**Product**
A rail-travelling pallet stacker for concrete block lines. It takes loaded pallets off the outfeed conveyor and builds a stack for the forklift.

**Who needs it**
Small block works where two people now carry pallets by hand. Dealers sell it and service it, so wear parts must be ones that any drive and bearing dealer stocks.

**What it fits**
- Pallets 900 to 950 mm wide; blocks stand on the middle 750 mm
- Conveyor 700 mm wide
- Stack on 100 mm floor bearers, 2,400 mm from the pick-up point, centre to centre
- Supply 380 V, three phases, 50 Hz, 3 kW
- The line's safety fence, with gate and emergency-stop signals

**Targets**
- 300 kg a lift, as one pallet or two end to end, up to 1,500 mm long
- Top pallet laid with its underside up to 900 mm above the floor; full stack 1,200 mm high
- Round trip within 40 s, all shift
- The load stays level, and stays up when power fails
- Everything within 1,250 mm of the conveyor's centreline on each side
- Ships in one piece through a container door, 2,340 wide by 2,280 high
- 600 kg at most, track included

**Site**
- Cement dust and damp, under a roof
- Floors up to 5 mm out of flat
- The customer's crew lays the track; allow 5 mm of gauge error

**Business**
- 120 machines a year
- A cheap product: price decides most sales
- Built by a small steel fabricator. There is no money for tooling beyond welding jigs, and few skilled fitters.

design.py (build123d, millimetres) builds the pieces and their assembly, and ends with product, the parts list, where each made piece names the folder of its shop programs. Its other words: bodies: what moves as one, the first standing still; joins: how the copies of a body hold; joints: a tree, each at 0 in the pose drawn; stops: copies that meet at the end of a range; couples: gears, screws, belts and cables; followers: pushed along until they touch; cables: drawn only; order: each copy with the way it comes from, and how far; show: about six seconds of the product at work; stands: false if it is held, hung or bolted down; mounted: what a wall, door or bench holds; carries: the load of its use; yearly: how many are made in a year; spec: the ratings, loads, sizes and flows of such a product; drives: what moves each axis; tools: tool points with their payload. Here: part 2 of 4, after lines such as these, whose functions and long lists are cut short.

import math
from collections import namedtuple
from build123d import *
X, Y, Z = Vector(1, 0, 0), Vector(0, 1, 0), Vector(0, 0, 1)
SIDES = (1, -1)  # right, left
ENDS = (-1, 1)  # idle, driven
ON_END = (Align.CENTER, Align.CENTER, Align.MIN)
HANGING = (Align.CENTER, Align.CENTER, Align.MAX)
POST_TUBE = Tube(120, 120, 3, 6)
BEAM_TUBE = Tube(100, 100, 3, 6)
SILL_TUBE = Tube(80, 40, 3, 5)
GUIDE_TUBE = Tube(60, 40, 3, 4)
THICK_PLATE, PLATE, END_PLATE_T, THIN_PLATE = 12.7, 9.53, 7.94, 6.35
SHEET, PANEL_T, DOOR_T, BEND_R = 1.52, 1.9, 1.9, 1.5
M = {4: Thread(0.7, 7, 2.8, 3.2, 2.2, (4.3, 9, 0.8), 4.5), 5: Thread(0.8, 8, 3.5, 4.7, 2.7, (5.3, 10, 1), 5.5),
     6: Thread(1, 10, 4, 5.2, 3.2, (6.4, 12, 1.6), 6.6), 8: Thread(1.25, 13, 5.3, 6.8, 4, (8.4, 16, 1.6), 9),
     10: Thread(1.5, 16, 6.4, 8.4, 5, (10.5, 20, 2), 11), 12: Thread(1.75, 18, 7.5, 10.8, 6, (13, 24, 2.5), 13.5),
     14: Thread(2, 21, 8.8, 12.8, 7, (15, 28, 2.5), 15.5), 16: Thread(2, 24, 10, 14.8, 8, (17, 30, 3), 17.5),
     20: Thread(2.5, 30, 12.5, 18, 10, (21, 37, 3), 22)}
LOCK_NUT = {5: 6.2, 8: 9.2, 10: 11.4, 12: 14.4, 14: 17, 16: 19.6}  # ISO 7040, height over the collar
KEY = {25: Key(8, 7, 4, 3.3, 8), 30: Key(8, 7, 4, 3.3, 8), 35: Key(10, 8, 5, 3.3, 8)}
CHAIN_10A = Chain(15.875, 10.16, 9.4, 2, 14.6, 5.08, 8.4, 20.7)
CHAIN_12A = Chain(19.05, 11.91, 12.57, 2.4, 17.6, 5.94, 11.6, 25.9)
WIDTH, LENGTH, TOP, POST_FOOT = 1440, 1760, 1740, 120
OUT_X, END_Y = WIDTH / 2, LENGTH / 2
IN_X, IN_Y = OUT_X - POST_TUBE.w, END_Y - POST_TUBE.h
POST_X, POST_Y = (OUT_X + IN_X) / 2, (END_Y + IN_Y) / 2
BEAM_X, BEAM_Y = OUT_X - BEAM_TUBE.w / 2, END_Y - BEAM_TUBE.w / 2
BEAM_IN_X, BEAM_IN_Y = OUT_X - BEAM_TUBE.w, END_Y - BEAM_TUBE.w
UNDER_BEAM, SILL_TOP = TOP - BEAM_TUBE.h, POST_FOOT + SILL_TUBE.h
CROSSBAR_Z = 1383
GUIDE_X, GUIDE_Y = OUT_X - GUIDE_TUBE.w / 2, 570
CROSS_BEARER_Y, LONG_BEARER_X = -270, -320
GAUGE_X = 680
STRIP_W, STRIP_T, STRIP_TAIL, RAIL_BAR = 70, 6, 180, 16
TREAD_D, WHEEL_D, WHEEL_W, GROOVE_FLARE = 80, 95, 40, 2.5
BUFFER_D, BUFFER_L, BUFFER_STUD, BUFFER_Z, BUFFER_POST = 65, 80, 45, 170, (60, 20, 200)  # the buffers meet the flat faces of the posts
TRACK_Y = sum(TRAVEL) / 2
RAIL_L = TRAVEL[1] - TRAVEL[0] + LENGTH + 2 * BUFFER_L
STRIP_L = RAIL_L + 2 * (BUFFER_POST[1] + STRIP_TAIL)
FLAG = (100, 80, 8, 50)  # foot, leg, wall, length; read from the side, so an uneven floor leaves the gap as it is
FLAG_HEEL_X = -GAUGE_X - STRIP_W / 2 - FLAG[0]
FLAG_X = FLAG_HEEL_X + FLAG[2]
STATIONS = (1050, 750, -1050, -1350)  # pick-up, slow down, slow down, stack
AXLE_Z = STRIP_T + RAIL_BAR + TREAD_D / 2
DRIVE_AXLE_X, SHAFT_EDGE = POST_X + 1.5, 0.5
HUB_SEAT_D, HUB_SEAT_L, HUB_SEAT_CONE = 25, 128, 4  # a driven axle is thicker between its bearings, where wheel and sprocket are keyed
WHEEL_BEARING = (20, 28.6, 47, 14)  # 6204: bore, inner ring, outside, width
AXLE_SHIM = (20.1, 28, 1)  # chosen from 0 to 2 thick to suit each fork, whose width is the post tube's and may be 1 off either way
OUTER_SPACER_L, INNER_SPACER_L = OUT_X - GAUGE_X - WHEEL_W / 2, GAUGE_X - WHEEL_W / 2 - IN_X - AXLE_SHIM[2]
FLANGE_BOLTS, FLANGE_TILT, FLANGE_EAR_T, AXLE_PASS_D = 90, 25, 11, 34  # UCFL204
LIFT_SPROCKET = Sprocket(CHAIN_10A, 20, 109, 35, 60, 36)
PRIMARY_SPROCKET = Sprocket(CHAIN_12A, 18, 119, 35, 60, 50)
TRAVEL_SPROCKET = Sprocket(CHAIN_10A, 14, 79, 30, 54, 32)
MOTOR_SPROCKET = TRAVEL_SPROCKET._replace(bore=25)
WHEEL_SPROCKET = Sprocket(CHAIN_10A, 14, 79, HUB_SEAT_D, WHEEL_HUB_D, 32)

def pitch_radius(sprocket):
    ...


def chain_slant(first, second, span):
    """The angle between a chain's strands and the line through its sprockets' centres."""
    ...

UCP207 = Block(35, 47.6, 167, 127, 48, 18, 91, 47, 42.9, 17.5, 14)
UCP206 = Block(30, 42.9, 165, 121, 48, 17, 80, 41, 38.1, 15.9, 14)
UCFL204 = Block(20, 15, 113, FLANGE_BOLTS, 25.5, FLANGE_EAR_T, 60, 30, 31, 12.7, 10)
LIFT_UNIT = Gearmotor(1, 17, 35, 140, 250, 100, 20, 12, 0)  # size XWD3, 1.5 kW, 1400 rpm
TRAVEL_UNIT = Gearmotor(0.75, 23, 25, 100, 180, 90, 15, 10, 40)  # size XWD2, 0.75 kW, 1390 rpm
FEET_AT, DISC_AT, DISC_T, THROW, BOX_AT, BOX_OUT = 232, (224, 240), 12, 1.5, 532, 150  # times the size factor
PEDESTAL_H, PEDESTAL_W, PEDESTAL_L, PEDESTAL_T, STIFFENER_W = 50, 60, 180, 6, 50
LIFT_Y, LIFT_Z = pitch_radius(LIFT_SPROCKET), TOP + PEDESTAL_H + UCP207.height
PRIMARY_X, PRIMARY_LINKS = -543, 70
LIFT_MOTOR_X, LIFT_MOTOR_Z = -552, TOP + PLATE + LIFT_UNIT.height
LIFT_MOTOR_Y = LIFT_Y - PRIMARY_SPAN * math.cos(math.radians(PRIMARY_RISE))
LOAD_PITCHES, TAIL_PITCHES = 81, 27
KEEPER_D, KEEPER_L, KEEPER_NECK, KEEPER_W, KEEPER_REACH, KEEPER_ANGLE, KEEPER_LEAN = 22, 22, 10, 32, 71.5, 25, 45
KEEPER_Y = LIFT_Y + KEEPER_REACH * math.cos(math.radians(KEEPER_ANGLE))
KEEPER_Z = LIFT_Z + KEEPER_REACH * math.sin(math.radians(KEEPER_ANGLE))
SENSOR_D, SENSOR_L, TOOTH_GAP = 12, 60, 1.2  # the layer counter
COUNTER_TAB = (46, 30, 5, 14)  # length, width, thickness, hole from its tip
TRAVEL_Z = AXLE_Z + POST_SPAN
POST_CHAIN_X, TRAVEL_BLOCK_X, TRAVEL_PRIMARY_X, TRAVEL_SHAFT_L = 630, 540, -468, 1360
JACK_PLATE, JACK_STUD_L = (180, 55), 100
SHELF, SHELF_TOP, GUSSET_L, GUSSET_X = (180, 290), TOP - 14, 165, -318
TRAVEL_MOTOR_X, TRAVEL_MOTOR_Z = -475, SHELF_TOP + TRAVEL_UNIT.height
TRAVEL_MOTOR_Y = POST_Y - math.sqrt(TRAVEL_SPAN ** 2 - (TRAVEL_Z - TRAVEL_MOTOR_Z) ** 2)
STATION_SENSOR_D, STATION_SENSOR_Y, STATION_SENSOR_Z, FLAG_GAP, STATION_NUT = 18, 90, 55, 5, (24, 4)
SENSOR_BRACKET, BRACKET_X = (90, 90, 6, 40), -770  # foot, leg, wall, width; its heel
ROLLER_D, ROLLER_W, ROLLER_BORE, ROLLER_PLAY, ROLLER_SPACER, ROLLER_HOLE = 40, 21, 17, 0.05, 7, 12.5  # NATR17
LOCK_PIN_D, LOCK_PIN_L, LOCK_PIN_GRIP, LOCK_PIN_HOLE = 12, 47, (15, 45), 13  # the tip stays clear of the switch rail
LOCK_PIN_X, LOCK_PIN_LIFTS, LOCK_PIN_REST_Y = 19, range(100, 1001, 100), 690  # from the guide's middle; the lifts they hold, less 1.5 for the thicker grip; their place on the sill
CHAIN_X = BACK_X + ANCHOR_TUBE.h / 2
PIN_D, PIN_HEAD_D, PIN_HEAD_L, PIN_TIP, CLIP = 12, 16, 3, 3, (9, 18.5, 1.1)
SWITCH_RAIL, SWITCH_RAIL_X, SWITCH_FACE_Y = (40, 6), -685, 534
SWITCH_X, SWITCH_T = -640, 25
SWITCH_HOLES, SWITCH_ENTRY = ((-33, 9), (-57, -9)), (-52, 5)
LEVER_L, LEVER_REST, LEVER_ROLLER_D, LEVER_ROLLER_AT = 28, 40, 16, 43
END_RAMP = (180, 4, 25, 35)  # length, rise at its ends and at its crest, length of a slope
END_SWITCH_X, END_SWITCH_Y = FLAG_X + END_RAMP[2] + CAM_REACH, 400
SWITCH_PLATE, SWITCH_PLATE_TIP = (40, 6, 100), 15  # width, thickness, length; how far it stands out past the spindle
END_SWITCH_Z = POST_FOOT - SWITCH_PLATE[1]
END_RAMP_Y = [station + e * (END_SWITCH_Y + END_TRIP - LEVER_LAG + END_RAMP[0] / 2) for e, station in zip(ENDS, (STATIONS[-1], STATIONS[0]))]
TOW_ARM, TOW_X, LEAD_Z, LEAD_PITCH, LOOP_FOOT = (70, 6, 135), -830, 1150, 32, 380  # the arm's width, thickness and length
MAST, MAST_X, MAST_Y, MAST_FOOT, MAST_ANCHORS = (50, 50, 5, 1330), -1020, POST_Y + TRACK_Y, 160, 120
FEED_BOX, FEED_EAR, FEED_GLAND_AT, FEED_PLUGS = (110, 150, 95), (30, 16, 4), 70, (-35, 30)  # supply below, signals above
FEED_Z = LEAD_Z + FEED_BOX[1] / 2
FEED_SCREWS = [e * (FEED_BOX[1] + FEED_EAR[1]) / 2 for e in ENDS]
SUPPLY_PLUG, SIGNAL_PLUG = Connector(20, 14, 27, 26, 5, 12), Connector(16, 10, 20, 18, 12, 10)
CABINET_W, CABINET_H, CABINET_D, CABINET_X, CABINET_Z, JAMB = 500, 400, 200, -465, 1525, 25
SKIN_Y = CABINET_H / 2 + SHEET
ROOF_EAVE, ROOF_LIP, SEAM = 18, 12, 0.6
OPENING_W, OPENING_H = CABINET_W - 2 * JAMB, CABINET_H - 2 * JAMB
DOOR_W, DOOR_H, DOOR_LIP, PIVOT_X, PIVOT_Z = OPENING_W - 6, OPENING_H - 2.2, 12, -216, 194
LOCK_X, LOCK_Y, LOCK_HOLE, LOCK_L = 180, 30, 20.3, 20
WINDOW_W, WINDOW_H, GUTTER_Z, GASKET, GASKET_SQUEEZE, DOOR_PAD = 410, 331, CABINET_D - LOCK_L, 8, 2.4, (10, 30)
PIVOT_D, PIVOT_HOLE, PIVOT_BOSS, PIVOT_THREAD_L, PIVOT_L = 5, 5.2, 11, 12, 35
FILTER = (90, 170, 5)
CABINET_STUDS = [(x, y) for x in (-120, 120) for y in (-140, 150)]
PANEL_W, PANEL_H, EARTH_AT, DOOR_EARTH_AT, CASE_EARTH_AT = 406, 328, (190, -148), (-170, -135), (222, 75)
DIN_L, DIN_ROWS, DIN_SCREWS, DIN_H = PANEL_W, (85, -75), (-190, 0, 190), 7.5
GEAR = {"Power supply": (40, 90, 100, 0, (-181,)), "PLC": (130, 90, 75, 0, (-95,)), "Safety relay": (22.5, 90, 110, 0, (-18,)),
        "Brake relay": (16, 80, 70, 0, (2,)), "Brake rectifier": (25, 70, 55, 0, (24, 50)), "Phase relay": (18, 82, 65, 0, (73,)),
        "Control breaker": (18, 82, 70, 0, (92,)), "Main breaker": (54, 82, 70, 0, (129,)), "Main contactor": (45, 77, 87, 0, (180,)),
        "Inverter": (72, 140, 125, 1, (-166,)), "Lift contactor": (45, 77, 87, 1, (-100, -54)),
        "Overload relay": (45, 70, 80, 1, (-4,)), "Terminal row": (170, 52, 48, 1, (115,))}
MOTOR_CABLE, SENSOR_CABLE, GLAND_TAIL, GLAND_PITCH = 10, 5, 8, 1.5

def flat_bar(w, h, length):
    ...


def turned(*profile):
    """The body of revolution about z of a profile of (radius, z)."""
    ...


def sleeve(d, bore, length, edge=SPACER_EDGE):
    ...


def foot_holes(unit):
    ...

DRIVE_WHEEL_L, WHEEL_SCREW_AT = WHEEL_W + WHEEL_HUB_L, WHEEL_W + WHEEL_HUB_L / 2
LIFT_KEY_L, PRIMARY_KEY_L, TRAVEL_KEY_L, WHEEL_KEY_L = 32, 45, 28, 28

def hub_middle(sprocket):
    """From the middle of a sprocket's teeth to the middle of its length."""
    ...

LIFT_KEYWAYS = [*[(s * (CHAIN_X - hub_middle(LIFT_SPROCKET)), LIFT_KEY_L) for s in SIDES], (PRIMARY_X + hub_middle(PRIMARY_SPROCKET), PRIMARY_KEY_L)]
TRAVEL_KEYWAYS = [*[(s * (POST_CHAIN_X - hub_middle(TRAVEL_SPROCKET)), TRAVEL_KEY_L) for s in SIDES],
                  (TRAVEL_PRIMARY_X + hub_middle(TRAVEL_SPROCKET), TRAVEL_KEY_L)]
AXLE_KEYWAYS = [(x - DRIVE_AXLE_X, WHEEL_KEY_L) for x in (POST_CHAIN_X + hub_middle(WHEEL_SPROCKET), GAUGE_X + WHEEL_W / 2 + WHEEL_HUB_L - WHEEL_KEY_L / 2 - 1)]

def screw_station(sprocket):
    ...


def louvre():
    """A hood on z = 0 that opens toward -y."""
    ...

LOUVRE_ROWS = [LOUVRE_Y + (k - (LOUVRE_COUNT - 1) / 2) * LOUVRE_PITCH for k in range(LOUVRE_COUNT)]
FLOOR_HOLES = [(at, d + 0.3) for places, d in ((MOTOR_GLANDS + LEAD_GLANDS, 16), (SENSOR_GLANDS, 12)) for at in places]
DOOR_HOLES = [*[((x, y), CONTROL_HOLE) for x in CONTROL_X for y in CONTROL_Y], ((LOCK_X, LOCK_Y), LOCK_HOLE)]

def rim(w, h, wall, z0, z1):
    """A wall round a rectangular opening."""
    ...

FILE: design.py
def make_cabinet_shell():
    """The enclosure's case, about the middle of its back."""
    with BuildPart() as part:
        Box(CABINET_W, 2 * SKIN_Y, CABINET_D, align=ON_END)
        fillet(part.edges().filter_by(Axis.Y), BEND_R + SHEET)
        with Locations((0, 0, SHEET)):
            Box(CABINET_W - 2 * SHEET, CABINET_H, CABINET_D - 2 * SHEET, align=ON_END, mode=Mode.SUBTRACT)
        with Locations((0, 0, CABINET_D)):
            Box(OPENING_W, OPENING_H, SHEET, align=HANGING, mode=Mode.SUBTRACT)
        # Gutter: outer wall, floor, sealing lip, and the pad that stops the door
        add(rim(OPENING_W, OPENING_H, SHEET, GUTTER_Z, CABINET_D))
        with BuildSketch(Plane.XY.offset(GUTTER_Z)):
            Rectangle(OPENING_W, OPENING_H)
            Rectangle(WINDOW_W, WINDOW_H, mode=Mode.SUBTRACT)
        extrude(amount=SHEET)
        add(rim(WINDOW_W, WINDOW_H, SHEET, GUTTER_Z, CABINET_D - DOOR_T - GASKET + GASKET_SQUEEZE))
        with Locations((OPENING_W / 2, LOCK_Y, GUTTER_Z)):
            Box(*DOOR_PAD, LOCK_L - DOOR_LIP - 0.05, align=(Align.MAX, Align.CENTER, Align.MIN))
        with Locations((0, 0, CABINET_D)), GridLocations(OPENING_W + SEAM, OPENING_H + JAMB, 2, 2):
            Box(SEAM, JAMB, SEAM, align=HANGING, mode=Mode.SUBTRACT)  # seams of head and sill with the jambs
        # Rain roof, with a drip edge at the front and the sides
        for inward, depth, mode in ((0, ROOF_LIP, Mode.ADD), (SHEET, ROOF_LIP - SHEET, Mode.SUBTRACT)):
            with BuildSketch(Plane((0, SKIN_Y - ROOF_LIP, 0), -X, Y)):
                Rectangle(CABINET_W + 2 * (ROOF_EAVE - inward), CABINET_D + ROOF_EAVE - inward, align=(Align.CENTER, Align.MIN))
                with Locations((0, CABINET_D / 2)):
                    RectangleRounded(CABINET_W - (0 if inward else SHEET), CABINET_D, BEND_R + SHEET, mode=Mode.SUBTRACT)
            extrude(amount=depth, mode=mode)
        for inward, mode in ((0, Mode.ADD), (SHEET, Mode.SUBTRACT)):
            with Locations(*[Plane((s * (CABINET_W / 2 - inward), y, CABINET_D / 2), -s * Z, s * X) for s in SIDES for y in LOUVRE_ROWS]):
                add(louvre(), mode=mode)
        with Locations(*[Plane((PIVOT_X, e * SKIN_Y, PIVOT_Z), z_dir=e * Y) for e in ENDS]):
            Cylinder(PIVOT_BOSS / 2, SKIN_Y - OPENING_H / 2, align=HANGING)
            Cylinder(3, PIVOT_THREAD_L + 3, align=HANGING, mode=Mode.SUBTRACT)
            Cylinder(PIVOT_HOLE / 2, PIVOT_L, align=HANGING, mode=Mode.SUBTRACT)
        with Locations(*CABINET_STUDS):
            Cylinder(M[8].clear / 2, SHEET, align=ON_END, mode=Mode.SUBTRACT)
        for (x, z), d in FLOOR_HOLES:
            with Locations(Plane((x, -SKIN_Y, z), z_dir=Y)):
                Cylinder(d / 2, SHEET, align=ON_END, mode=Mode.SUBTRACT)
    return part.part


def make_door():
    """Its face lies on z = 0."""
    with BuildPart() as part:
        Box(DOOR_W, DOOR_H, DOOR_LIP, align=HANGING)
        offset(amount=-DOOR_T, openings=part.faces().sort_by(Axis.Z)[0])
        for at, d in DOOR_HOLES:
            with Locations(at):
                Hole(d / 2)
        with Locations(Plane((PIVOT_X, 0, PIVOT_Z - CABINET_D), z_dir=Y)):
            Cylinder(PIVOT_HOLE / 2, CABINET_H, mode=Mode.SUBTRACT)
    return part.part


def make_door_gasket():
    """At its free thickness."""
    return rim(WINDOW_W + SHEET - GASKET, WINDOW_H + SHEET - GASKET, GASKET, -GASKET, 0)


def make_louvre_filter():
    return flat_bar(*FILTER)


def make_pivot_screw():
    """An M6 neck under the head; the door turns on the plain end."""
    r = PIVOT_D / 2
    with BuildPart() as part:
        add(make_screw(6, PIVOT_THREAD_L, 10, 3, 3))
        add(turned((0, 0), (0, -PIVOT_L), (r - 0.6, -PIVOT_L), (r, 1 - PIVOT_L), (r, 0)))
    return part.part


CLINCH = {4: (5.4, 7.9)}  # self-clinching nuts: hole, outside
PANEL_THREADS = [(x, y) for y in DIN_ROWS for x in DIN_SCREWS]


def make_mounting_panel():
    with BuildPart() as part:
        with BuildSketch():
            RectangleRounded(PANEL_W, PANEL_H, 5)
            for places, d in ((CABINET_STUDS, M[8].clear), (PANEL_THREADS, CLINCH[4][0]), ([EARTH_AT], 6)):
                with Locations(*places):
                    Circle(d / 2, mode=Mode.SUBTRACT)
        extrude(amount=PANEL_T)
    return part.part


# ================================================================ standard parts
def hexagon(flats, height, bore=0):
    """A chamfered hexagon that stands on z = 0."""
    r, edge = flats / 2, 0.062 * flats
    with BuildPart() as part:
        with BuildSketch():
            RegularPolygon(r, 6, major_radius=False)
        extrude(amount=height)
        add(turned((bore / 2, 0), (r - 0.05, 0), (1.16 * r, edge), (1.16 * r, height - edge), (r - 0.05, height), (bore / 2, height)), mode=Mode.INTERSECT)
    return part.part


def shank(d, length):
    return turned((0, 0), (0, -length), (d / 2 - 0.6, -length), (d / 2, 0.6 - length), (d / 2, 0))


def make_bolt(d, length):
    with BuildPart() as part:
        add(hexagon(M[d].flats, M[d].head))
        add(shank(d, length))
    return part.part


def make_screw(d, length, head_d, head_h, socket):
    with BuildPart() as part:
        Cylinder(head_d / 2, head_h, align=ON_END)
        chamfer(part.edges().sort_by(Axis.Z)[-1], 0.4)
        with BuildSketch(Plane.XY.offset(head_h)):
            RegularPolygon(socket / 2, 6, major_radius=False)
        extrude(amount=-head_h / 2, mode=Mode.SUBTRACT)
        add(shank(d, length))
    return part.part


def make_set_screw(d, length):
    with BuildPart() as part:
        add(shank(d, length))
        with BuildSketch():
            RegularPolygon(d / 4, 6, major_radius=False)
        extrude(amount=-0.39 * d, mode=Mode.SUBTRACT)
    return part.part


def make_nut(d, thin=False):
    return hexagon(M[d].flats, M[d].thin if thin else M[d].nut, d)


def make_lock_nut(d):
    with BuildPart() as part:
        add(make_nut(d))
        add(turned((d / 2, M[d].nut), (0.47 * M[d].flats, M[d].nut), (0.4 * M[d].flats, LOCK_NUT[d]), (d / 2, LOCK_NUT[d])))
    return part.part


def make_washer(d):
    bore, outside, thickness = M[d].washer
    return sleeve(outside, bore, thickness, 0)


def make_clinch_nut(d):
    hole, outside = CLINCH[d]
    return turned((d / 2, -0.9), (hole / 2, -0.9), (hole / 2, 0), (outside / 2, 0), (outside / 2, 2), (d / 2, 2))


def make_stud(d, length):
    return turned((0, 0), (d / 2, 0), (d / 2, length - 0.6), (d / 2 - 0.6, length), (0, length))


def make_carriage_lock():
    """The shoulder of its grip bears on z = 0. The bead stands for spring balls, which catch behind a guide or a sill, both 40 deep."""
    r, grip, top, catch = LOCK_PIN_D / 2, LOCK_PIN_GRIP[0] / 2, LOCK_PIN_GRIP[1], -GUIDE_TUBE.h - 0.1
    return turned((0, -LOCK_PIN_L), (r - 1, -LOCK_PIN_L), (r, 1 - LOCK_PIN_L), (r, catch - 2), (r + 1, catch - 1.5), (r + 1, catch - 0.5), (r, catch),
                  (r, 0), (grip, 0), (grip, top), (0, top))


def make_clip():
    with BuildPart() as part:
        add(sleeve(CLIP[1], CLIP[0], CLIP[2], 0))
        Box(CLIP[1], 0.85 * CLIP[0], CLIP[2], align=(Align.MIN, Align.CENTER, Align.MIN), mode=Mode.SUBTRACT)
    return part.part


def make_key(bore, length):
    """Lies in its keyway on a shaft along z."""
    key = KEY[bore]
    with BuildPart() as part:
        with BuildSketch(Plane.YZ.offset(bore / 2 - key.shaft)):
            SlotOverall(length, key.w, rotation=90)
        extrude(amount=key.h)
    return part.part


def make_buffer():
    return turned((0, -BUFFER_STUD), (8, -BUFFER_STUD), (8, 0), (BUFFER_D / 2, 0), (BUFFER_D / 2, BUFFER_L - 4), (BUFFER_D / 2 - 4, BUFFER_L), (0, BUFFER_L))


def make_roller_race():
    """Inner ring and side washers of a NATR17."""
    bore, w = ROLLER_BORE / 2, ROLLER_W
    return turned((bore, 0), (15.5, 0), (15.5, 1.5), (11, 1.5), (11, w - 1.5), (15.5, w - 1.5), (15.5, w), (bore, w))


def make_roller_tyre():
    r, w = ROLLER_D / 2, ROLLER_W
    return turned((15.7, 0.5), (r - 0.8, 0.5), (r, 1.3), (r, w - 1.3), (r - 0.8, w - 0.5), (15.7, w - 0.5), (15.7, w - 1.55), (11.03, w - 1.55), (11.03, 1.55), (15.7, 1.55))


def insert_seat(block):
    """The room of a bearing insert in its housing, about the middle of the balls."""
    r = block.ring / 2
    return turned((0, -30), (r + 9, -30), (r + 9, -9), (r + 0.3, -9), (r + 0.3, -4.05), (r + 7.03, -4.05), (r + 7.03, 4.05), (r + 0.3, 4.05),
                  (r + 0.3, 9), (r + 9, 9), (r + 9, 30), (0, 30))


def insert_screw(block):
    """Thread, length and station of the set screw in an insert's collar."""
    return (8, 8, block.ring_w - block.short - 6) if block.bore > 30 else (6, 6, block.ring_w - block.short - 4.5)


def make_insert(block):
    bore, r, long = block.bore / 2, block.ring / 2, block.ring_w - block.short
    d, _, at = insert_screw(block)
    with BuildPart() as part:
        add(turned((bore + 0.5, -block.short), (r, -block.short), (r, -4), (r + 7, -4), (r + 7, 4), (r, 4), (r, long), (bore + 0.5, long),
                   (bore, long - 0.5), (bore, 0.5 - block.short)))
        with Locations(Plane((0, 0, at), z_dir=Y)):
            Cylinder(d / 2, block.ring, align=ON_END, mode=Mode.SUBTRACT)
    return part.part


def make_pillow_block(block):
    """About its shaft along z, with the foot toward -y."""
    r, foot = block.housing / 2, block.foot - block.height
    with BuildPart() as part:
        with BuildSketch(Plane((0, -block.height, 0), X, Y)):
            RectangleRounded(block.length, block.width, 10)
            with GridLocations(block.bolts, 0, 2, 1):
                SlotOverall(20, 17, mode=Mode.SUBTRACT)
        extrude(amount=block.foot)
        with BuildSketch():
            Circle(r)
            Polygon((-r, 0), (-r - 2, foot), (r + 2, foot), (r, 0), align=None)
        extrude(amount=13, both=True)
        Cylinder(r - 5, 28)
        with Locations(Plane((0, r - 1, 0), z_dir=Y)):
            add(turned((0, 0), (4.5, 0), (4.5, 4), (2, 5), (3, 8), (2, 10), (0, 10)))  # grease nipple
        add(insert_seat(block), mode=Mode.SUBTRACT)
    return part.part


def make_flange_bearing():
    """About the middle of its balls, with the ears along x."""
    block = UCFL204
    r, ear = block.housing / 2, (block.length - block.bolts) / 2
    sine = (r - ear) / (block.bolts / 2)
    cosine = math.sqrt(1 - sine ** 2)
    with BuildPart() as part:
        with BuildSketch(Plane.XY.offset(-block.height)):
            Circle(r)
            with GridLocations(block.bolts, 0, 2, 1):
                Circle(ear)
            for s in SIDES:
                x = s * (block.bolts / 2 + ear * sine)
                Polygon(*[(s * r * sine, -r * cosine), (x, -ear * cosine), (x, ear * cosine), (s * r * sine, r * cosine)][::s], align=None)
            with GridLocations(block.bolts, 0, 2, 1):
                Circle(6, mode=Mode.SUBTRACT)
        extrude(amount=block.foot)
        top = block.width - block.height
        add(turned((0, block.foot - block.height), (r - 1, block.foot - block.height), (r - 3, top), (0, top)))
        add(insert_seat(block), mode=Mode.SUBTRACT)
    return part.part


# ================================================================ chains
def link_plate(chain, height):
    """A waisted plate from a pin at the origin to the next on +x."""
    p, r = chain.pitch, height / 2
    u, v = r * math.cos(math.radians(65)), r * math.sin(math.radians(65))
    with BuildSketch() as outline:
        with BuildLine():
            ThreePointArc((u, v), (-r, 0), (u, -v))
            ThreePointArc((u, -v), (p / 2, -0.74 * r), (p - u, -v))
            ThreePointArc((p - u, -v), (p + r, 0), (p - u, v))
            ThreePointArc((p - u, v), (p / 2, 0.74 * r), (u, v))
        make_face()
    return outline.sketch


def roller_chain(chain, joints, pinned=False):
    """Inner and outer links in turn through the joints; a pinned chain starts with a connecting link and its spring clip."""
    inside, ends = chain.inside / 2, [(0, 0), (chain.pitch, 0)]
    with BuildPart() as inner:
        with Locations(*ends):
            Cylinder(chain.roller / 2, chain.inside)
        for z in (inside, -inside - chain.plate):
            extrude(Pos(0, 0, z) * link_plate(chain, chain.height), amount=chain.plate, dir=Z)
    with BuildPart() as outer:
        for s in SIDES:
            extrude(Pos(0, 0, s * (inside + chain.plate)) * link_plate(chain, 0.9 * chain.height), amount=chain.plate, dir=s * Z)
            with Locations(*[(x, y, s * (inside + 2 * chain.plate)) for x, y in ends]):
                Cylinder(chain.pin / 2, chain.width - chain.inside - 4 * chain.plate)
    with BuildPart() as connecting:
        add(outer.part)
        Cylinder(chain.pin / 2, chain.inside + 2 * chain.plate)
        with BuildSketch(Plane.XY.offset(inside + 2 * chain.plate)):
            SlotCenterPoint((chain.pitch / 2, 0), (0, 0), 0.7 * chain.height)
        extrude(amount=chain.plate / 2)
        with Locations(*[(x, y, chain.width / 2) for x, y in ends]):
            Cylinder(chain.pin / 2, chain.plate)
    links = []
    for k, (a, b) in enumerate(zip(joints, joints[1:]), pinned):
        link = connecting.part if pinned and k == 1 else outer.part if k % 2 else inner.part
        at = Plane((a + b) / 2, b - a, Z).location * Pos(-chain.pitch / 2, 0)
        links += [solid.moved(at) for solid in link.solids()]
    return links[0].fuse(*links[1:], glue=True)


def make_chain_loop(first, second, span, rise):
    """An endless chain from a sprocket at the origin to a second, so far away at this angle from +x."""
    slant, far = chain_slant(first, second, span), X.rotate(Axis.Z, rise) * span
    strand = span * math.cos(math.radians(slant)) / first.chain.pitch
    # Each sprocket with its centre and the angles at which the chain comes on and leaves
    wraps = ((first, Vector(), rise + 90 + slant, rise + 270 - slant), (second, far, rise - 90 - slant, rise + 90 + slant))
    joints, lead = [], -wraps[0][2] * first.teeth / 360 % 1
    for sprocket, centre, on, off in wraps:
        radius, step = X * pitch_radius(sprocket), 360 / sprocket.teeth
        wrap = (off - on) / step
        while lead < wrap + strand:
            beyond = max(lead - wrap, 0) * sprocket.chain.pitch
            joints.append(centre + (radius + Y * beyond).rotate(Axis.Z, min(on + lead * step, off)))
            lead += 1
        lead -= wrap + strand
    return roller_chain(first.chain, joints + joints[:1])


def make_lift_chain():
    """From its connecting link on the carriage over the sprocket to the loose tail. The first tooth carries; the links behind it lie easy."""
    p, r, step, easy = CHAIN_10A.pitch, pitch_radius(LIFT_SPROCKET), 360 / LIFT_SPROCKET.teeth, 1
    joints = [Vector(-r, -k * p) for k in range(LOAD_PITCHES, 0, -1)] + [Vector(0.1 - r, 0)]
    joints += [(X * (r + easy)).rotate(Axis.Z, 180 - k * step) for k in range(1, LIFT_SPROCKET.teeth // 2 + 1)]
    joints += [Vector(r + easy, -k * p) for k in range(1, TAIL_PITCHES + 1)]
    return roller_chain(CHAIN_10A, joints, pinned=True)


# ================================================================ gearmotors: along z from the shaft's end, feet toward -y
def sized(unit, *profile):
    return turned(*[(unit.k * r, unit.k * z) for r, z in profile])


RING_PINS_R, RING_PIN_D, DRIVE_PINS_R, DRIVE_PIN_D, DRIVE_PINS, CAM_D = 75, 10, 44, 14, 8, 46


def make_gear_case(unit):
    k = unit.k
    with BuildPart() as part:
        with BuildSketch(Plane((0, -unit.height, k * FEET_AT), Z, Y)):
            RectangleRounded(unit.along + 44 * k, unit.across + 40 * k, 8 * k)
            with Locations(*foot_holes(unit)):
                Circle(M[unit.bolt].clear / 2, mode=Mode.SUBTRACT)
        extrude(amount=unit.foot)
        with BuildSketch(Plane.XY.offset(k * 190)):
            w = unit.across / 2 - 24 * k
            Polygon((-w, unit.foot - unit.height), (w, unit.foot - unit.height), (62 * k, -20 * k), (-62 * k, -20 * k), align=None)
        extrude(amount=k * 90)
        add(sized(unit, (0, 76), (42, 76), (45, 79), (45, 84), (53, 84), (53, 94), (49, 94), (57, 165), (84, 200), (100, 200), (100, 215), (97, 215),
                  (97, 257), (100, 257), (100, 272), (80, 272), (72, 318), (100, 318), (100, 332), (0, 332)))
        for z, count, way in ((200, 8, HANGING), (318, 4, HANGING)):
            with Locations((0, 0, k * z)), PolarLocations(k * 91, count, start_angle=180 / count):
                Cylinder(k * 7, k * 7, align=way)  # bolt heads
        with Locations(Plane((0, k * 50, k * 145), z_dir=Y)):
            add(sized(unit, (0, 0), (8, 0), (8, 16), (12, 16), (12, 26), (0, 28)))  # breather
        add(sized(unit, (0, 70), (20.3, 70), (20.3, 88), (40, 88), (40, 170), (76, 206), (76, 262), (18, 262), (18, 275), (64, 275), (62, 324),
                  (18, 324), (18, 333), (0, 333)), mode=Mode.SUBTRACT)
        with Locations((0, 0, k * 220)), PolarLocations(k * RING_PINS_R, unit.ratio + 1):
            Cylinder(k * RING_PIN_D / 2, k * 36, align=ON_END)
    return part.part


def output_key_at(unit):
    """The middle and the length of the key on a gearmotor's shaft."""
    if unit is LIFT_UNIT:
        return PRIMARY_X + hub_middle(PRIMARY_SPROCKET) - LIFT_MOTOR_X, PRIMARY_KEY_L
    return TRAVEL_PRIMARY_X + hub_middle(TRAVEL_SPROCKET) - TRAVEL_MOTOR_X, TRAVEL_KEY_L


def make_output_shaft(unit):
    k, r = unit.k, unit.shaft / 2
    at, length = output_key_at(unit)
    with BuildPart() as part:
        add(turned((0, 0), (r - 1, 0), (r, 1), (r, k * 72), (0, k * 72)))
        add(sized(unit, (0, 72), (19.96, 72), (19.96, 106.05), (24, 106.05), (24, 149.95), (19.96, 149.95), (19.96, 172), (28, 172), (28, 207),
                  (58, 207), (58, 221), (0, 221)))
        with Locations((0, 0, k * 221)), PolarLocations(k * DRIVE_PINS_R, DRIVE_PINS):
            Cylinder(k * DRIVE_PIN_D / 2, k * 33, align=ON_END)
        with Locations((0, 0, at)):
            add(make_key(unit.shaft, length), mode=Mode.SUBTRACT)
    return part.part


def make_cycloid_disc(unit):
    """One lobe fewer than the ring has pins; as it lies when its cam stands toward +x."""
    k, pins, points = unit.k, unit.ratio + 1, []
    for i in range(unit.ratio * 12):
        t = 2 * math.pi * i / (unit.ratio * 12)
        centre = Vector(RING_PINS_R * math.cos(t) - THROW * math.cos(pins * t), RING_PINS_R * math.sin(t) - THROW * math.sin(pins * t))
        out = Vector(RING_PINS_R * math.cos(t) - THROW * pins * math.cos(pins * t), RING_PINS_R * math.sin(t) - THROW * pins * math.sin(pins * t))
        points.append((centre - out.normalized() * (RING_PIN_D / 2 + 0.15)) * k)
    with BuildPart() as part:
        with BuildSketch():
            with BuildLine():
                for i in range(0, len(points), 2):
                    ThreePointArc(points[i], points[i + 1], points[(i + 2) % len(points)])
            make_face()
            Circle(k * CAM_D / 2 + 0.03, mode=Mode.SUBTRACT)
            with PolarLocations(k * DRIVE_PINS_R, DRIVE_PINS):
                Circle(k * (DRIVE_PIN_D / 2 + THROW) + 0.1, mode=Mode.SUBTRACT)
        extrude(amount=k * DISC_T)
    return part.part


def make_rotor(unit):
    """Eccentric, shaft, cage, brake disc and fan."""
    k = unit.k
    with BuildPart() as part:
        add(sized(unit, (0, 222), (27, 222), (27, 223.9), (12, 223.9), (12, 236.1), (27, 236.1), (27, 239.9), (12, 239.9), (12, 252.1), (27, 252.1),
                  (27, 254), (12.46, 254), (12.46, 350.05), (16, 350.05), (16, 410), (39.6, 410), (39.6, 525), (16, 525), (16, 574.95), (12.46, 574.95),
                  (12.46, 592.1), (48, 592.1), (48, 599.9), (12, 599.9), (12, 640), (72, 640), (72, 643), (18, 650), (18, 668), (0, 668)))
        for s, z in zip(SIDES, DISC_AT):
            with Locations((s * k * THROW, 0, k * (z - 0.5))):
                Cylinder(k * CAM_D / 2, k * (DISC_T + 1), align=ON_END)
        with Locations((0, 0, k * 641)), PolarLocations(k * 48, 7):
            Box(k * 64, k * 3, k * 27, align=ON_END)
    return part.part


def motor_gland(unit):
    """The mouth of the gland under the terminal box."""
    return Rot(0, 0, -unit.tilt) * Plane(Vector(-115, -58, BOX_AT) * unit.k, z_dir=-Y).location


def make_motor_frame(unit):
    """Finned frame with its end shields, and the terminal box toward -x."""
    k = unit.k
    with BuildPart() as part:
        add(sized(unit, (0, 332), (100, 332), (100, 344), (80, 346), (76, 360), (76, 578), (82, 578), (82, 592), (0, 592)))
        with Locations((0, 0, k * 365)), PolarLocations(k * 82, 28):
            Box(k * 20, k * 3, k * 213, align=ON_END)
        with Locations((0, 0, k * 580)), PolarLocations(k * 88, 4, start_angle=45):
            Cylinder(k * 8, k * 12, align=ON_END)  # lugs for the cowl
        for out, size, depth in ((70, 86, BOX_OUT - 84), (BOX_OUT - 14, 100, 5), (BOX_OUT - 9, 88, 9)):
            with BuildSketch(Plane((0, 0, k * BOX_AT), Z, (-X).rotate(Axis.Z, -unit.tilt)).offset(k * out)):
                RectangleRounded(k * (size - 6), k * size, k * 10)
            extrude(amount=k * depth)
        with Locations(Plane((0, 0, k * BOX_AT), Z, (-X).rotate(Axis.Z, -unit.tilt)).offset(k * (BOX_OUT - 9))), GridLocations(k * 80, k * 86, 2, 2):
            Cylinder(k * 4, k * 4, align=ON_END)  # screws of the lid
        with Locations(motor_gland(unit)):
            Cylinder(9, k * 18, align=HANGING)
        add(sized(unit, (0, 331), (13, 331), (13, 335), (26, 335), (26, 352), (66, 352), (66, 572), (26, 572), (26, 590), (13, 590), (13, 593), (0, 593)), mode=Mode.SUBTRACT)
    return part.part


def make_output_bearing(unit):
    return sleeve(unit.k * 80, unit.k * 40, unit.k * 18)


def make_motor_bearing(unit):
    return sleeve(unit.k * 52, unit.k * 25, unit.k * 15)


def make_stator(unit):
    return sized(unit, (40, 410), (44, 410), (44, 384), (50, 376), (58, 376), (62, 384), (62, 410), (66, 410), (66, 525), (62, 525), (62, 551), (58, 559),
                 (50, 559), (44, 551), (44, 525), (40, 525))


def make_brake(unit):
    """Spring-applied; its coil draws the armature off the rotor's disc."""
    return sized(unit, (50, 592), (62, 592), (62, 634), (16, 634), (16, 608), (54, 608), (54, 607), (20, 607), (20, 600), (50, 600))


def make_cowl(unit):
    k = unit.k
    with BuildPart() as part:
        with Locations((0, 0, k * 582)):
            Cylinder(k * 97.5, k * 106, align=ON_END)
        fillet(part.edges().sort_by(Axis.Z)[-1], k * 18)
        offset(amount=-k * 1.5, openings=part.faces().sort_by(Axis.Z)[0])
        add(sized(unit, (74, 687), (79, 687), (78, 690), (75, 690)))  # bead round the grille
        add(sized(unit, (0, 687), (13, 687), (11, 690), (7, 690), (6, 688.5), (0, 688.5)))  # boss in its middle
        grid = [Vector(i - 5.5, j - 5.5).rotate(Axis.Z, 45) * 13 for i in range(12) for j in range(12)]
        with BuildSketch(Plane.XY.offset(k * 688)):
            with Locations(*[at * k for at in grid if 22 < at.length < 67]):
                Rectangle(k * 10, k * 10, rotation=45)
        extrude(amount=-k * 3, mode=Mode.SUBTRACT)
    return part.part


# ================================================================ switchgear
def make_switch_body():
    """A lever limit switch about its spindle, with the mounting face on z = 0."""
    with BuildPart() as part:
        with BuildSketch():
            with Locations((-39, 0)):
                RectangleRounded(50, 28, 3)
            RectangleRounded(30, 24, 3)
            with Locations(*SWITCH_HOLES):
                Circle(M[4].clear / 2, mode=Mode.SUBTRACT)
        extrude(amount=SWITCH_T)
        with Locations((*SWITCH_ENTRY, SWITCH_T)):
            Cylinder(6, 8, align=ON_END)
        add(turned((0, 9.9), (6.1, 9.9), (6.1, 14.1), (3.53, 14.1), (3.53, SWITCH_T), (0, SWITCH_T)), mode=Mode.SUBTRACT)
    return part.part


def make_switch_lever():
    with BuildPart() as part:
        add(turned((0, 10), (6, 10), (6, 14), (3.5, 14), (3.5, 26), (7.5, 26), (7.5, 35), (0, 35)))
        with BuildSketch(Plane.XY.offset(30)):
            SlotCenterPoint((LEVER_L / 2, 0), (0, 0), 10)
        extrude(amount=4)
        with Locations((LEVER_L, 0, LEVER_ROLLER_AT)):
            Cylinder(LEVER_ROLLER_D / 2, 9)
            Cylinder(3, 12, align=HANGING)
    return part.part


def make_sensor(d=SENSOR_D):
    r = d / 2
    return turned((0, 0), (r, 0), (r, SENSOR_L - 8), (0.75 * r, SENSOR_L - 8), (0.75 * r, SENSOR_L), (0, SENSOR_L))


def make_gland(d, cable):
    flats, length = {16: (19, 25), 12: (15, 22)}[d]
    with BuildPart() as part:
        add(hexagon(flats, 3.5))
        cap = 0.56 * flats
        add(turned((0, -GLAND_TAIL), (d / 2, -GLAND_TAIL), (d / 2, 0), (0.4 * flats, 0), (0.4 * flats, 5.5), (cap, 5.5), (cap, length - 6), (0.4 * flats, length), (0, length)))
        Hole(cable / 2 + 0.1)
    return part.part


def make_plug(kind):
    """A round keyed panel connector with a tail of 1.5 pitch."""
    r, height = kind.shell / 2, kind.shell + 4
    with BuildPart() as part:
        add(hexagon(kind.flats, 5))
        add(turned((0, -kind.tail), (kind.d / 2, -kind.tail), (kind.d / 2, 0), (r, 0), (r, height), (r - 2, height), (r - 2, 12), (0, 12)))
        with Locations((0, 0, 12)):
            with PolarLocations(kind.circle / 2, kind.poles):
                Cylinder(5 / kind.poles, height - 16, align=ON_END)
            with Locations((r - 2, 0)):
                Box(2, 2, height - 12, align=ON_END)
    return part.part


# The feed box's tapped entries: place, thread, length of the tail in it
FEED_ENTRIES = [*[(Plane((e * LEAD_PITCH / 2, -FEED_BOX[1] / 2, FEED_GLAND_AT), z_dir=-Y), 16, GLAND_TAIL) for e in SIDES],
                *[(Plane((FEED_BOX[0] / 2, y, FEED_BOX[2] / 2 - 10), z_dir=X), kind.d, kind.tail) for y, kind in zip(FEED_PLUGS, (SUPPLY_PLUG, SIGNAL_PLUG))]]


def make_feed_box():
    """About the middle of its back, with y up: glands below, connectors on +x, and the isolator's handle on -x."""
    w, h, depth = FEED_BOX
    with BuildPart() as part:
        with BuildSketch():
            RectangleRounded(w, h, 8)
        extrude(amount=depth)
        chamfer(part.edges().group_by(Axis.Z)[-1], 3)
        with BuildSketch():
            RectangleRounded(FEED_EAR[0], h + 2 * FEED_EAR[1], 5)
            with Locations(*[(0, y) for y in FEED_SCREWS]):
                Circle(M[5].clear / 2, mode=Mode.SUBTRACT)
        extrude(amount=FEED_EAR[2])
        with Locations(Plane((-w / 2, 0, depth / 2), Z, -X)):
            Cylinder(28, 10, align=ON_END)
            Box(12, 60, 28, align=ON_END)
        for at, d, tail in FEED_ENTRIES:
            with Locations(at):
                Cylinder(d / 2, tail + 2, align=HANGING, mode=Mode.SUBTRACT)
    return part.part


def make_din_rail():
    """EN 60715 top-hat rail, 35 x 7.5, along x."""
    half = [(13.5, 0), (13.5, DIN_H - 1), (17.5, DIN_H - 1), (17.5, DIN_H), (12.5, DIN_H), (12.5, 1)]
    with BuildPart() as part:
        with BuildSketch(Plane.YZ):
            Polygon(*half, *[(-u, v) for u, v in reversed(half)], align=None)
        extrude(amount=DIN_L / 2, both=True)
        with Locations(*[(x, 0) for x in DIN_SCREWS]):
            Hole(M[4].clear / 2)
    return part.part


def make_gear(name):
    """A device that clips on the DIN rail, with a row of terminal screws above and below its nose."""
    w, h, depth = GEAR[name][:3]
    shoulder = 0.8 * depth
    with BuildPart() as part:
        with Locations((0, 0, 4)):
            Box(w, h, shoulder - 4, align=ON_END)
            Box(w, h - 32, depth - 4, align=ON_END)
        with BuildSketch(Plane.YZ):
            catch = [(17.6, 3), (17.6, 4), (17, DIN_H - 1.4), (17, DIN_H - 1), (17.5, DIN_H - 1), (17.5, DIN_H)]
            Polygon(*catch, *[(-u, v) for u, v in reversed(catch)], align=None)
            with Locations((0, 10)), GridLocations(39, 0, 2, 1):
                Rectangle(1, 20)  # frees the catches
        extrude(amount=w, both=True, mode=Mode.SUBTRACT)
        count = max(round(w / 15), 1)
        with Locations((0, 0, shoulder)), GridLocations(w / count, h - 16, count, 2):
            Cylinder(3, 4, align=HANGING, mode=Mode.SUBTRACT)
        with Locations((0, 0, depth)):
            Box(0.7 * w, 8, 5 if "breaker" in name else 1, align=ON_END)  # toggle or window
    return part.part


CONTROL_BARREL = 16


def make_control_head(kind):
    """The head of a 22 mm door control, with the bezel on z = 0."""
    barrel = [(0, -CONTROL_BARREL), (11, -CONTROL_BARREL), (11, 0), (14.5, 0), (14.5, 7), (13, 9)]
    with BuildPart() as part:
        if kind == "mushroom":
            add(turned(*barrel, (9, 9), (9, 16), (19, 16), (19, 23), (14, 28), (0, 29)))
        else:
            add(turned(*barrel, (11, 9), (11, 12), (0, 13)))
        if kind == "selector":
            with Locations((0, 0, 9)):
                Box(6, 24, 15, align=ON_END)
    return part.part


CONTACT_DEPTH = 42


def make_contact_block():
    with BuildPart() as part:
        Box(30, 40, CONTACT_DEPTH, align=HANGING)
        Cylinder(11, CONTROL_BARREL - DOOR_T, align=HANGING, mode=Mode.SUBTRACT)
    return part.part


def make_lock_body():
    return turned((6.03, 3), (6.03, 3 - LOCK_L), (10, 3 - LOCK_L), (10, 0), (14, 0), (14, 3), (12, 6), (9.1, 6), (9.1, 3))


def make_lock_barrel():
    with BuildPart() as part:
        add(turned((0, -LOCK_L), (8, -LOCK_L), (8, 2.9 - LOCK_L), (6, 2.9 - LOCK_L), (6, 3.1), (9, 3.1), (9, 7), (0, 7)))
        with Locations((0, 0, -LOCK_L)):
            Box(6, 6, 1.8, align=HANGING)
        with Locations((0, 0, -LOCK_L - 2)):
            Cylinder(2, 12, align=ON_END, mode=Mode.SUBTRACT)
        with Locations((0, 0, 7)):
            Box(2, 9, 3, align=HANGING, mode=Mode.SUBTRACT)
    return part.part


def make_lock_cam():
    with BuildPart() as part:
        with BuildSketch():
            SlotCenterPoint((16, 0), (0, 0), 18)
        extrude(amount=2)
        chamfer(part.edges().group_by(Axis.Z)[-1], 1)  # leads it in behind the gutter
        Box(6.1, 6.1, 2, align=ON_END, mode=Mode.SUBTRACT)
    return part.part


# ================================================================ where the copies stand
def spot(origin, z=Z, x=None):
    return Plane(origin, x_dir=x, z_dir=z).location


def across(x, y, z, way=1):
    """On an axis across the gantry, with keyways toward +y."""
    return spot((x, y, z), way * X, Y)


def upright(x, y, z, way):
    """On an axis across the gantry, with the piece's y up."""
    return spot((x, y, z), way * X, way * Y)


def up(places, z):
    return [at * Pos(0, 0, z) for at in places]


def under(places, z):
    """So far below each place, upside down."""
    return [at * spot((0, 0, -z), -Z) for at in places]


def both(places):
    """The right carriage's places, then the left one's."""
    return [turn * at for turn in (Rot(0, 0, 0), Rot(0, 0, 180)) for at in places]


def over_key(at, bore, station, length):
    return at * spot((bore / 2 + KEY[bore].h - KEY[bore].shaft + length, 0, station), X)


def in_collar(at, block):
    _, length, station = insert_screw(block)
    return at * spot((0, block.bore / 2 + length, station), Y)


AT = {}

# Track
TRACK_ENDS = [(s, e, TRACK_Y + e * RAIL_L / 2) for s in SIDES for e in ENDS]
AT["Base strip"] = [spot((s * GAUGE_X, TRACK_Y + STRIP_L / 2, STRIP_T / 2), -Y, X) for s in SIDES]
AT["Rail"] = [spot((s * GAUGE_X, TRACK_Y - RAIL_L / 2, STRIP_T + RAIL_BAR / 2), Y, X) for s in SIDES]
AT["Buffer post"] = [spot((s * GAUGE_X, y + e * BUFFER_POST[1] / 2, STRIP_T), Z, X) for s, e, y in TRACK_ENDS]
AT["Buffer gusset"] = [spot((s * GAUGE_X - e * THIN_PLATE / 2, y + e * BUFFER_POST[1], STRIP_T), e * X, -e * Y) for s, e, y in TRACK_ENDS]
AT["Buffer"] = [spot((s * GAUGE_X, y, BUFFER_Z), -e * Y) for s, e, y in TRACK_ENDS]
AT["Buffer nut"] = [spot((s * GAUGE_X, y + e * BUFFER_POST[1], BUFFER_Z), e * Y) for s, e, y in TRACK_ENDS]
AT["Station flag"] = [spot((FLAG_HEEL_X, STATION_SENSOR_Y + y + FLAG[3] / 2, 0), -Y, X) for y in STATIONS]
AT["Ramp post"] = [spot((FLAG_HEEL_X, y + FLAG[3] / 2, 0), -Y, X) for y in END_RAMP_Y]
AT["End ramp"] = [Pos(FLAG_X, y - END_RAMP[0] / 2, END_SWITCH_Z - LEVER_ROLLER_AT - THICK_PLATE / 2) for y in END_RAMP_Y]

# Mast and feed box
FEED = spot((MAST_X, MAST_Y, FEED_Z), X, Y)
AT["Mast foot"] = [Pos(MAST_X - MAST[1] / 2, MAST_Y, 0)]
AT["Mast"] = [spot((MAST_X, MAST_Y - MAST[0] / 2, PLATE), Z, Y)]
AT["Feed box"] = [FEED]
AT["Feed screw"] = [FEED * Pos(0, y, FEED_EAR[2]) for y in FEED_SCREWS]
FEED_PLACES = [FEED * at.location for at, _, _ in FEED_ENTRIES]
AT["Feed gland"], AT["Plug"], AT["Signal plug"] = FEED_PLACES[:2], FEED_PLACES[2:3], FEED_PLACES[3:]

# Frame
BEAM_Z = TOP - BEAM_TUBE.h / 2
CHEEK_X = (OUT_X, IN_X - PLATE, -OUT_X - PLATE, -IN_X)
AT["Post"] = [Pos(s * POST_X, e * POST_Y, POST_FOOT) for s in SIDES for e in ENDS]
AT["End beam"] = [spot((-IN_X, e * BEAM_Y, BEAM_Z), X, Y) for e in ENDS]
AT["Side beam"] = [spot((s * BEAM_X, -IN_Y, BEAM_Z), Y, X) for s in SIDES]
AT["Crossbar"] = [spot((-IN_X, e * (END_Y - SILL_TUBE.h / 2), CROSSBAR_Z), X, Z) for e in ENDS]
AT["Sill"] = [spot((s * (OUT_X - SILL_TUBE.w / 2), -IN_Y, POST_FOOT + SILL_TUBE.h / 2), Y, X) for s in SIDES]
AT["Guide"] = [spot((s * GUIDE_X, e * GUIDE_Y, SILL_TOP), Z, s * X) for s in SIDES for e in ENDS]
AT["Carriage lock"] = [Pos(s * (OUT_X - SILL_TUBE.w / 2), e * LOCK_PIN_REST_Y, SILL_TOP) for s in SIDES for e in ENDS]
AT["Cross bearer"] = [spot((-BEAM_IN_X, CROSS_BEARER_Y, TOP - SILL_TUBE.w / 2), X, Z)]
AT["Long bearer"] = [spot((LONG_BEARER_X, -BEAM_IN_Y, TOP - GUIDE_TUBE.w / 2), Y, Z)]
AT["Idle cheek"] = [across(x, -POST_Y, AXLE_Z) for x in CHEEK_X]
AT["Drive cheek"] = [across(x, POST_Y, AXLE_Z) for x in CHEEK_X]
AT["Motor plate"] = [Pos(LIFT_MOTOR_X + FEET_AT, LIFT_MOTOR_Y, TOP)]
AT["Motor shelf"] = [Pos(TRAVEL_MOTOR_X + TRAVEL_UNIT.k * FEET_AT, TRAVEL_MOTOR_Y, SHELF_TOP - PLATE)]
AT["Gusset"] = [across(GUSSET_X, BEAM_IN_Y, SHELF_TOP - PLATE)]
AT["Pedestal"] = [spot((s * (BEAM_X - PEDESTAL_W / 2), LIFT_Y - s * PEDESTAL_L / 2, TOP + PEDESTAL_H / 2), s * Y, Z) for s in SIDES]
AT["Stiffener"] = [spot((s * (BEAM_X + (PEDESTAL_W + PEDESTAL_T) / 2), LIFT_Y, TOP), Z, Y) for s in SIDES]
KEEPER_X = CHAIN_X + KEEPER_L / 2 + KEEPER_NECK
AT["Keeper arm"] = [across(x, KEEPER_Y, KEEPER_Z) for x in (KEEPER_X, -KEEPER_X - END_PLATE_T)]
AT["Jack foot"] = [spot((s * TRAVEL_BLOCK_X, POST_Y, TOP), Z, Y) for s in SIDES]
AT["Counter tab"] = [spot((COUNTER_TAB[3] - COUNTER_TAB[0] - CHAIN_X, LIFT_Y, TOP + COUNTER_TAB[2] / 2), X, Y)]
AT["Sensor bracket"] = [spot((BRACKET_X, STATION_SENSOR_Y - SENSOR_BRACKET[3] / 2, POST_FOOT), Y, X)]

AT["Switch plate"] = [spot((END_SWITCH_X - SWITCH_PLATE_TIP, e * END_SWITCH_Y, POST_FOOT - SWITCH_PLATE[1] / 2), X, Y) for e in ENDS]
AT["Tow arm"] = [spot((-OUT_X, POST_Y, LEAD_Z + TOW_ARM[1] / 2), -X, -Y)]
AT["Tow gland"] = [spot((TOW_X, POST_Y + e * LEAD_PITCH / 2, LEAD_Z), -Z) for e in SIDES]
AT["Switch rail"] = [Pos(SWITCH_RAIL_X, SWITCH_FACE_Y + SWITCH_RAIL[1] / 2, SILL_TOP)]

# Idle wheels, on dead axles
IDLE_WHEELS = [across(s * (GAUGE_X - WHEEL_W / 2), -POST_Y, AXLE_Z, s) for s in SIDES]
AT["Wide idle wheel"], AT["Idle wheel"] = IDLE_WHEELS[:1], IDLE_WHEELS[1:]
AT["Wheel bearing inner"] = AT["Wheel bearing outer"] = [at * Pos(0, 0, z) for at in IDLE_WHEELS for z in (0, WHEEL_W - WHEEL_BEARING[3])]
AT["Bearing spacer"] = up(IDLE_WHEELS, WHEEL_BEARING[3])
AT["Outer spacer"] = up(IDLE_WHEELS, WHEEL_W)
AT["Inner spacer"] = up(IDLE_WHEELS, -INNER_SPACER_L)
AT["Axle shim"] = up(AT["Inner spacer"], -AXLE_SHIM[2])
AT["Idle axle"] = [across(s * POST_X, -POST_Y, AXLE_Z, s) for s in SIDES]
CHEEK_FACES = [(s * (POST_X + e * (POST_TUBE.w / 2 + PLATE)), s * e) for s in SIDES for e in (1, -1)]
AT["Axle washer"] = [across(x, -POST_Y, AXLE_Z, way) for x, way in CHEEK_FACES]
AT["Axle nut"] = up(AT["Axle washer"], M[16].washer[2])

# Driven wheels, on live axles
DRIVE_WHEELS = [across(s * (GAUGE_X - WHEEL_W / 2), POST_Y, AXLE_Z, s) for s in SIDES]
AT["Wide drive wheel"], AT["Drive wheel"] = DRIVE_WHEELS[:1], DRIVE_WHEELS[1:]
AT["Wheel sprocket"] = [across(s * (POST_CHAIN_X - CHAIN_10A.tooth / 2), POST_Y, AXLE_Z, s) for s in SIDES]
AT["Drive axle"] = [across(s * DRIVE_AXLE_X, POST_Y, AXLE_Z, s) for s in SIDES]
AT["Wheel key"] = [at * Pos(0, 0, z) for at in AT["Drive axle"] for z, _ in AXLE_KEYWAYS]
AT["Wheel set screw"] = [over_key(at, HUB_SEAT_D, station, 8) for wheel, sprocket in zip(DRIVE_WHEELS, AT["Wheel sprocket"])
                         for at, station in ((wheel, WHEEL_SCREW_AT), (sprocket, screw_station(WHEEL_SPROCKET)))]
AT["Flange bearing"] = AT["Flange insert"] = [spot((x + way * UCFL204.height, POST_Y, AXLE_Z), way * X, (way * Y).rotate(Axis.X, FLANGE_TILT))
                                              for x, way in CHEEK_FACES]
AT["Flange bolt"] = [at * Pos(e * FLANGE_BOLTS / 2, 0, UCFL204.foot - UCFL204.height) for at in AT["Flange bearing"] for e in ENDS]
AT["Flange nut"] = under(AT["Flange bolt"], UCFL204.foot + PLATE)
AT["Post chain"] = [across(s * POST_CHAIN_X, POST_Y, AXLE_Z) for s in SIDES]

# Travel shaft and its gearmotor
TRAVEL_MOTOR = across(TRAVEL_MOTOR_X, TRAVEL_MOTOR_Y, TRAVEL_MOTOR_Z)
TRAVEL_RISE = math.degrees(math.atan2(TRAVEL_Z - TRAVEL_MOTOR_Z, POST_Y - TRAVEL_MOTOR_Y))
AT["Travel shaft"] = [across(0, POST_Y, TRAVEL_Z)]
AT["Travel sprocket"] = [*[across(s * (POST_CHAIN_X + CHAIN_10A.tooth / 2), POST_Y, TRAVEL_Z, -s) for s in SIDES],
                         across(TRAVEL_PRIMARY_X - CHAIN_10A.tooth / 2, POST_Y, TRAVEL_Z)]
AT["Motor sprocket"] = [across(TRAVEL_PRIMARY_X - CHAIN_10A.tooth / 2, TRAVEL_MOTOR_Y, TRAVEL_MOTOR_Z)]
AT["Travel key"] = [*[across(x, POST_Y, TRAVEL_Z) for x, _ in TRAVEL_KEYWAYS],
                    TRAVEL_MOTOR * Pos((TRAVEL_UNIT.shaft - UCP206.bore) / 2, 0, output_key_at(TRAVEL_UNIT)[0])]
AT["Travel block"] = AT["Travel insert"] = [upright(s * TRAVEL_BLOCK_X, POST_Y, TRAVEL_Z, s) for s in SIDES]
JACK_STUDS = [Pos(s * TRAVEL_BLOCK_X, POST_Y + e * UCP206.bolts / 2, 0) for s in SIDES for e in ENDS]
BLOCK_FOOT = TRAVEL_Z - UCP206.height
AT["Jack stud"] = up(JACK_STUDS, TOP + JACK_STUD_L)
AT["Bearing plate"] = [spot((s * TRAVEL_BLOCK_X, POST_Y, BLOCK_FOOT - PLATE), Z, Y) for s in SIDES]
AT["Jack washer"] = up(JACK_STUDS, BLOCK_FOOT + UCP206.foot)
AT["Jack nut"] = up(JACK_STUDS, BLOCK_FOOT - PLATE - M[14].nut) + up(AT["Jack washer"], M[14].washer[2])
AT["Travel chain"] = [across(TRAVEL_PRIMARY_X, TRAVEL_MOTOR_Y, TRAVEL_MOTOR_Z)]

# Lift shaft and its gearmotor
LIFT_MOTOR = across(LIFT_MOTOR_X, LIFT_MOTOR_Y, LIFT_MOTOR_Z)
AT["Lift shaft"] = [across(0, LIFT_Y, LIFT_Z)]
AT["Lift sprocket"] = [across(s * (CHAIN_X + CHAIN_10A.tooth / 2), LIFT_Y, LIFT_Z, -s) for s in SIDES]
AT["Lift key"] = [across(x, LIFT_Y, LIFT_Z) for x, _ in LIFT_KEYWAYS[:2]]
AT["Shaft sprocket"] = [across(PRIMARY_X - CHAIN_12A.tooth / 2, LIFT_Y, LIFT_Z)]
AT["Primary sprocket"] = [across(PRIMARY_X - CHAIN_12A.tooth / 2, LIFT_MOTOR_Y, LIFT_MOTOR_Z)]
AT["Primary key"] = [across(LIFT_KEYWAYS[2][0], LIFT_Y, LIFT_Z), LIFT_MOTOR * Pos(0, 0, output_key_at(LIFT_UNIT)[0])]
AT["Lift block"] = AT["Lift insert"] = [upright(s * BEAM_X, LIFT_Y, LIFT_Z, s) for s in SIDES]
BLOCK_BOLTS = [Pos(s * BEAM_X, LIFT_Y + e * UCP207.bolts / 2, TOP + PEDESTAL_H) for s in SIDES for e in ENDS]
AT["Block washer"] = up(BLOCK_BOLTS, UCP207.foot)
AT["Block bolt"] = up(AT["Block washer"], M[14].washer[2])
AT["Block nut"] = under(BLOCK_BOLTS, PEDESTAL_T)
AT["Primary chain"] = [across(PRIMARY_X, LIFT_MOTOR_Y, LIFT_MOTOR_Z)]
AT["Lift chain"] = [across(s * CHAIN_X, LIFT_Y, LIFT_Z) for s in SIDES]
AT["Keeper"] = [across(s * KEEPER_X, KEEPER_Y, KEEPER_Z, -s) for s in SIDES]
AT["Keeper bolt"] = [across(s * (KEEPER_X + END_PLATE_T), KEEPER_Y, KEEPER_Z, s) for s in SIDES]
AT["Keeper nut"] = up(AT["Keeper"], KEEPER_NECK + KEEPER_L)
AT["Lift set screw"] = [*[over_key(at, 35, screw_station(LIFT_SPROCKET), 8) for at in AT["Lift sprocket"]],
                        *[in_collar(at, UCP207) for at in AT["Lift insert"]],
                        *[over_key(at, 35, screw_station(PRIMARY_SPROCKET), 8) for at in AT["Shaft sprocket"] + AT["Primary sprocket"]]]
AT["Travel set screw"] = [over_key(at, sprocket.bore, screw_station(sprocket), 8)
                          for name, sprocket in (("Travel sprocket", TRAVEL_SPROCKET), ("Motor sprocket", MOTOR_SPROCKET)) for at in AT[name]]
AT["Collar screw"] = [*[in_collar(at, UCFL204) for at in AT["Flange insert"]], *[in_collar(at, UCP206) for at in AT["Travel insert"]]]

UNITS = (("Lift", LIFT_UNIT, LIFT_MOTOR, "Motor plate"), ("Travel", TRAVEL_UNIT, TRAVEL_MOTOR, "Motor shelf"))
UNIT_PARTS = ("gear case", "output shaft", "motor frame", "stator", "rotor", "brake", "cowl")
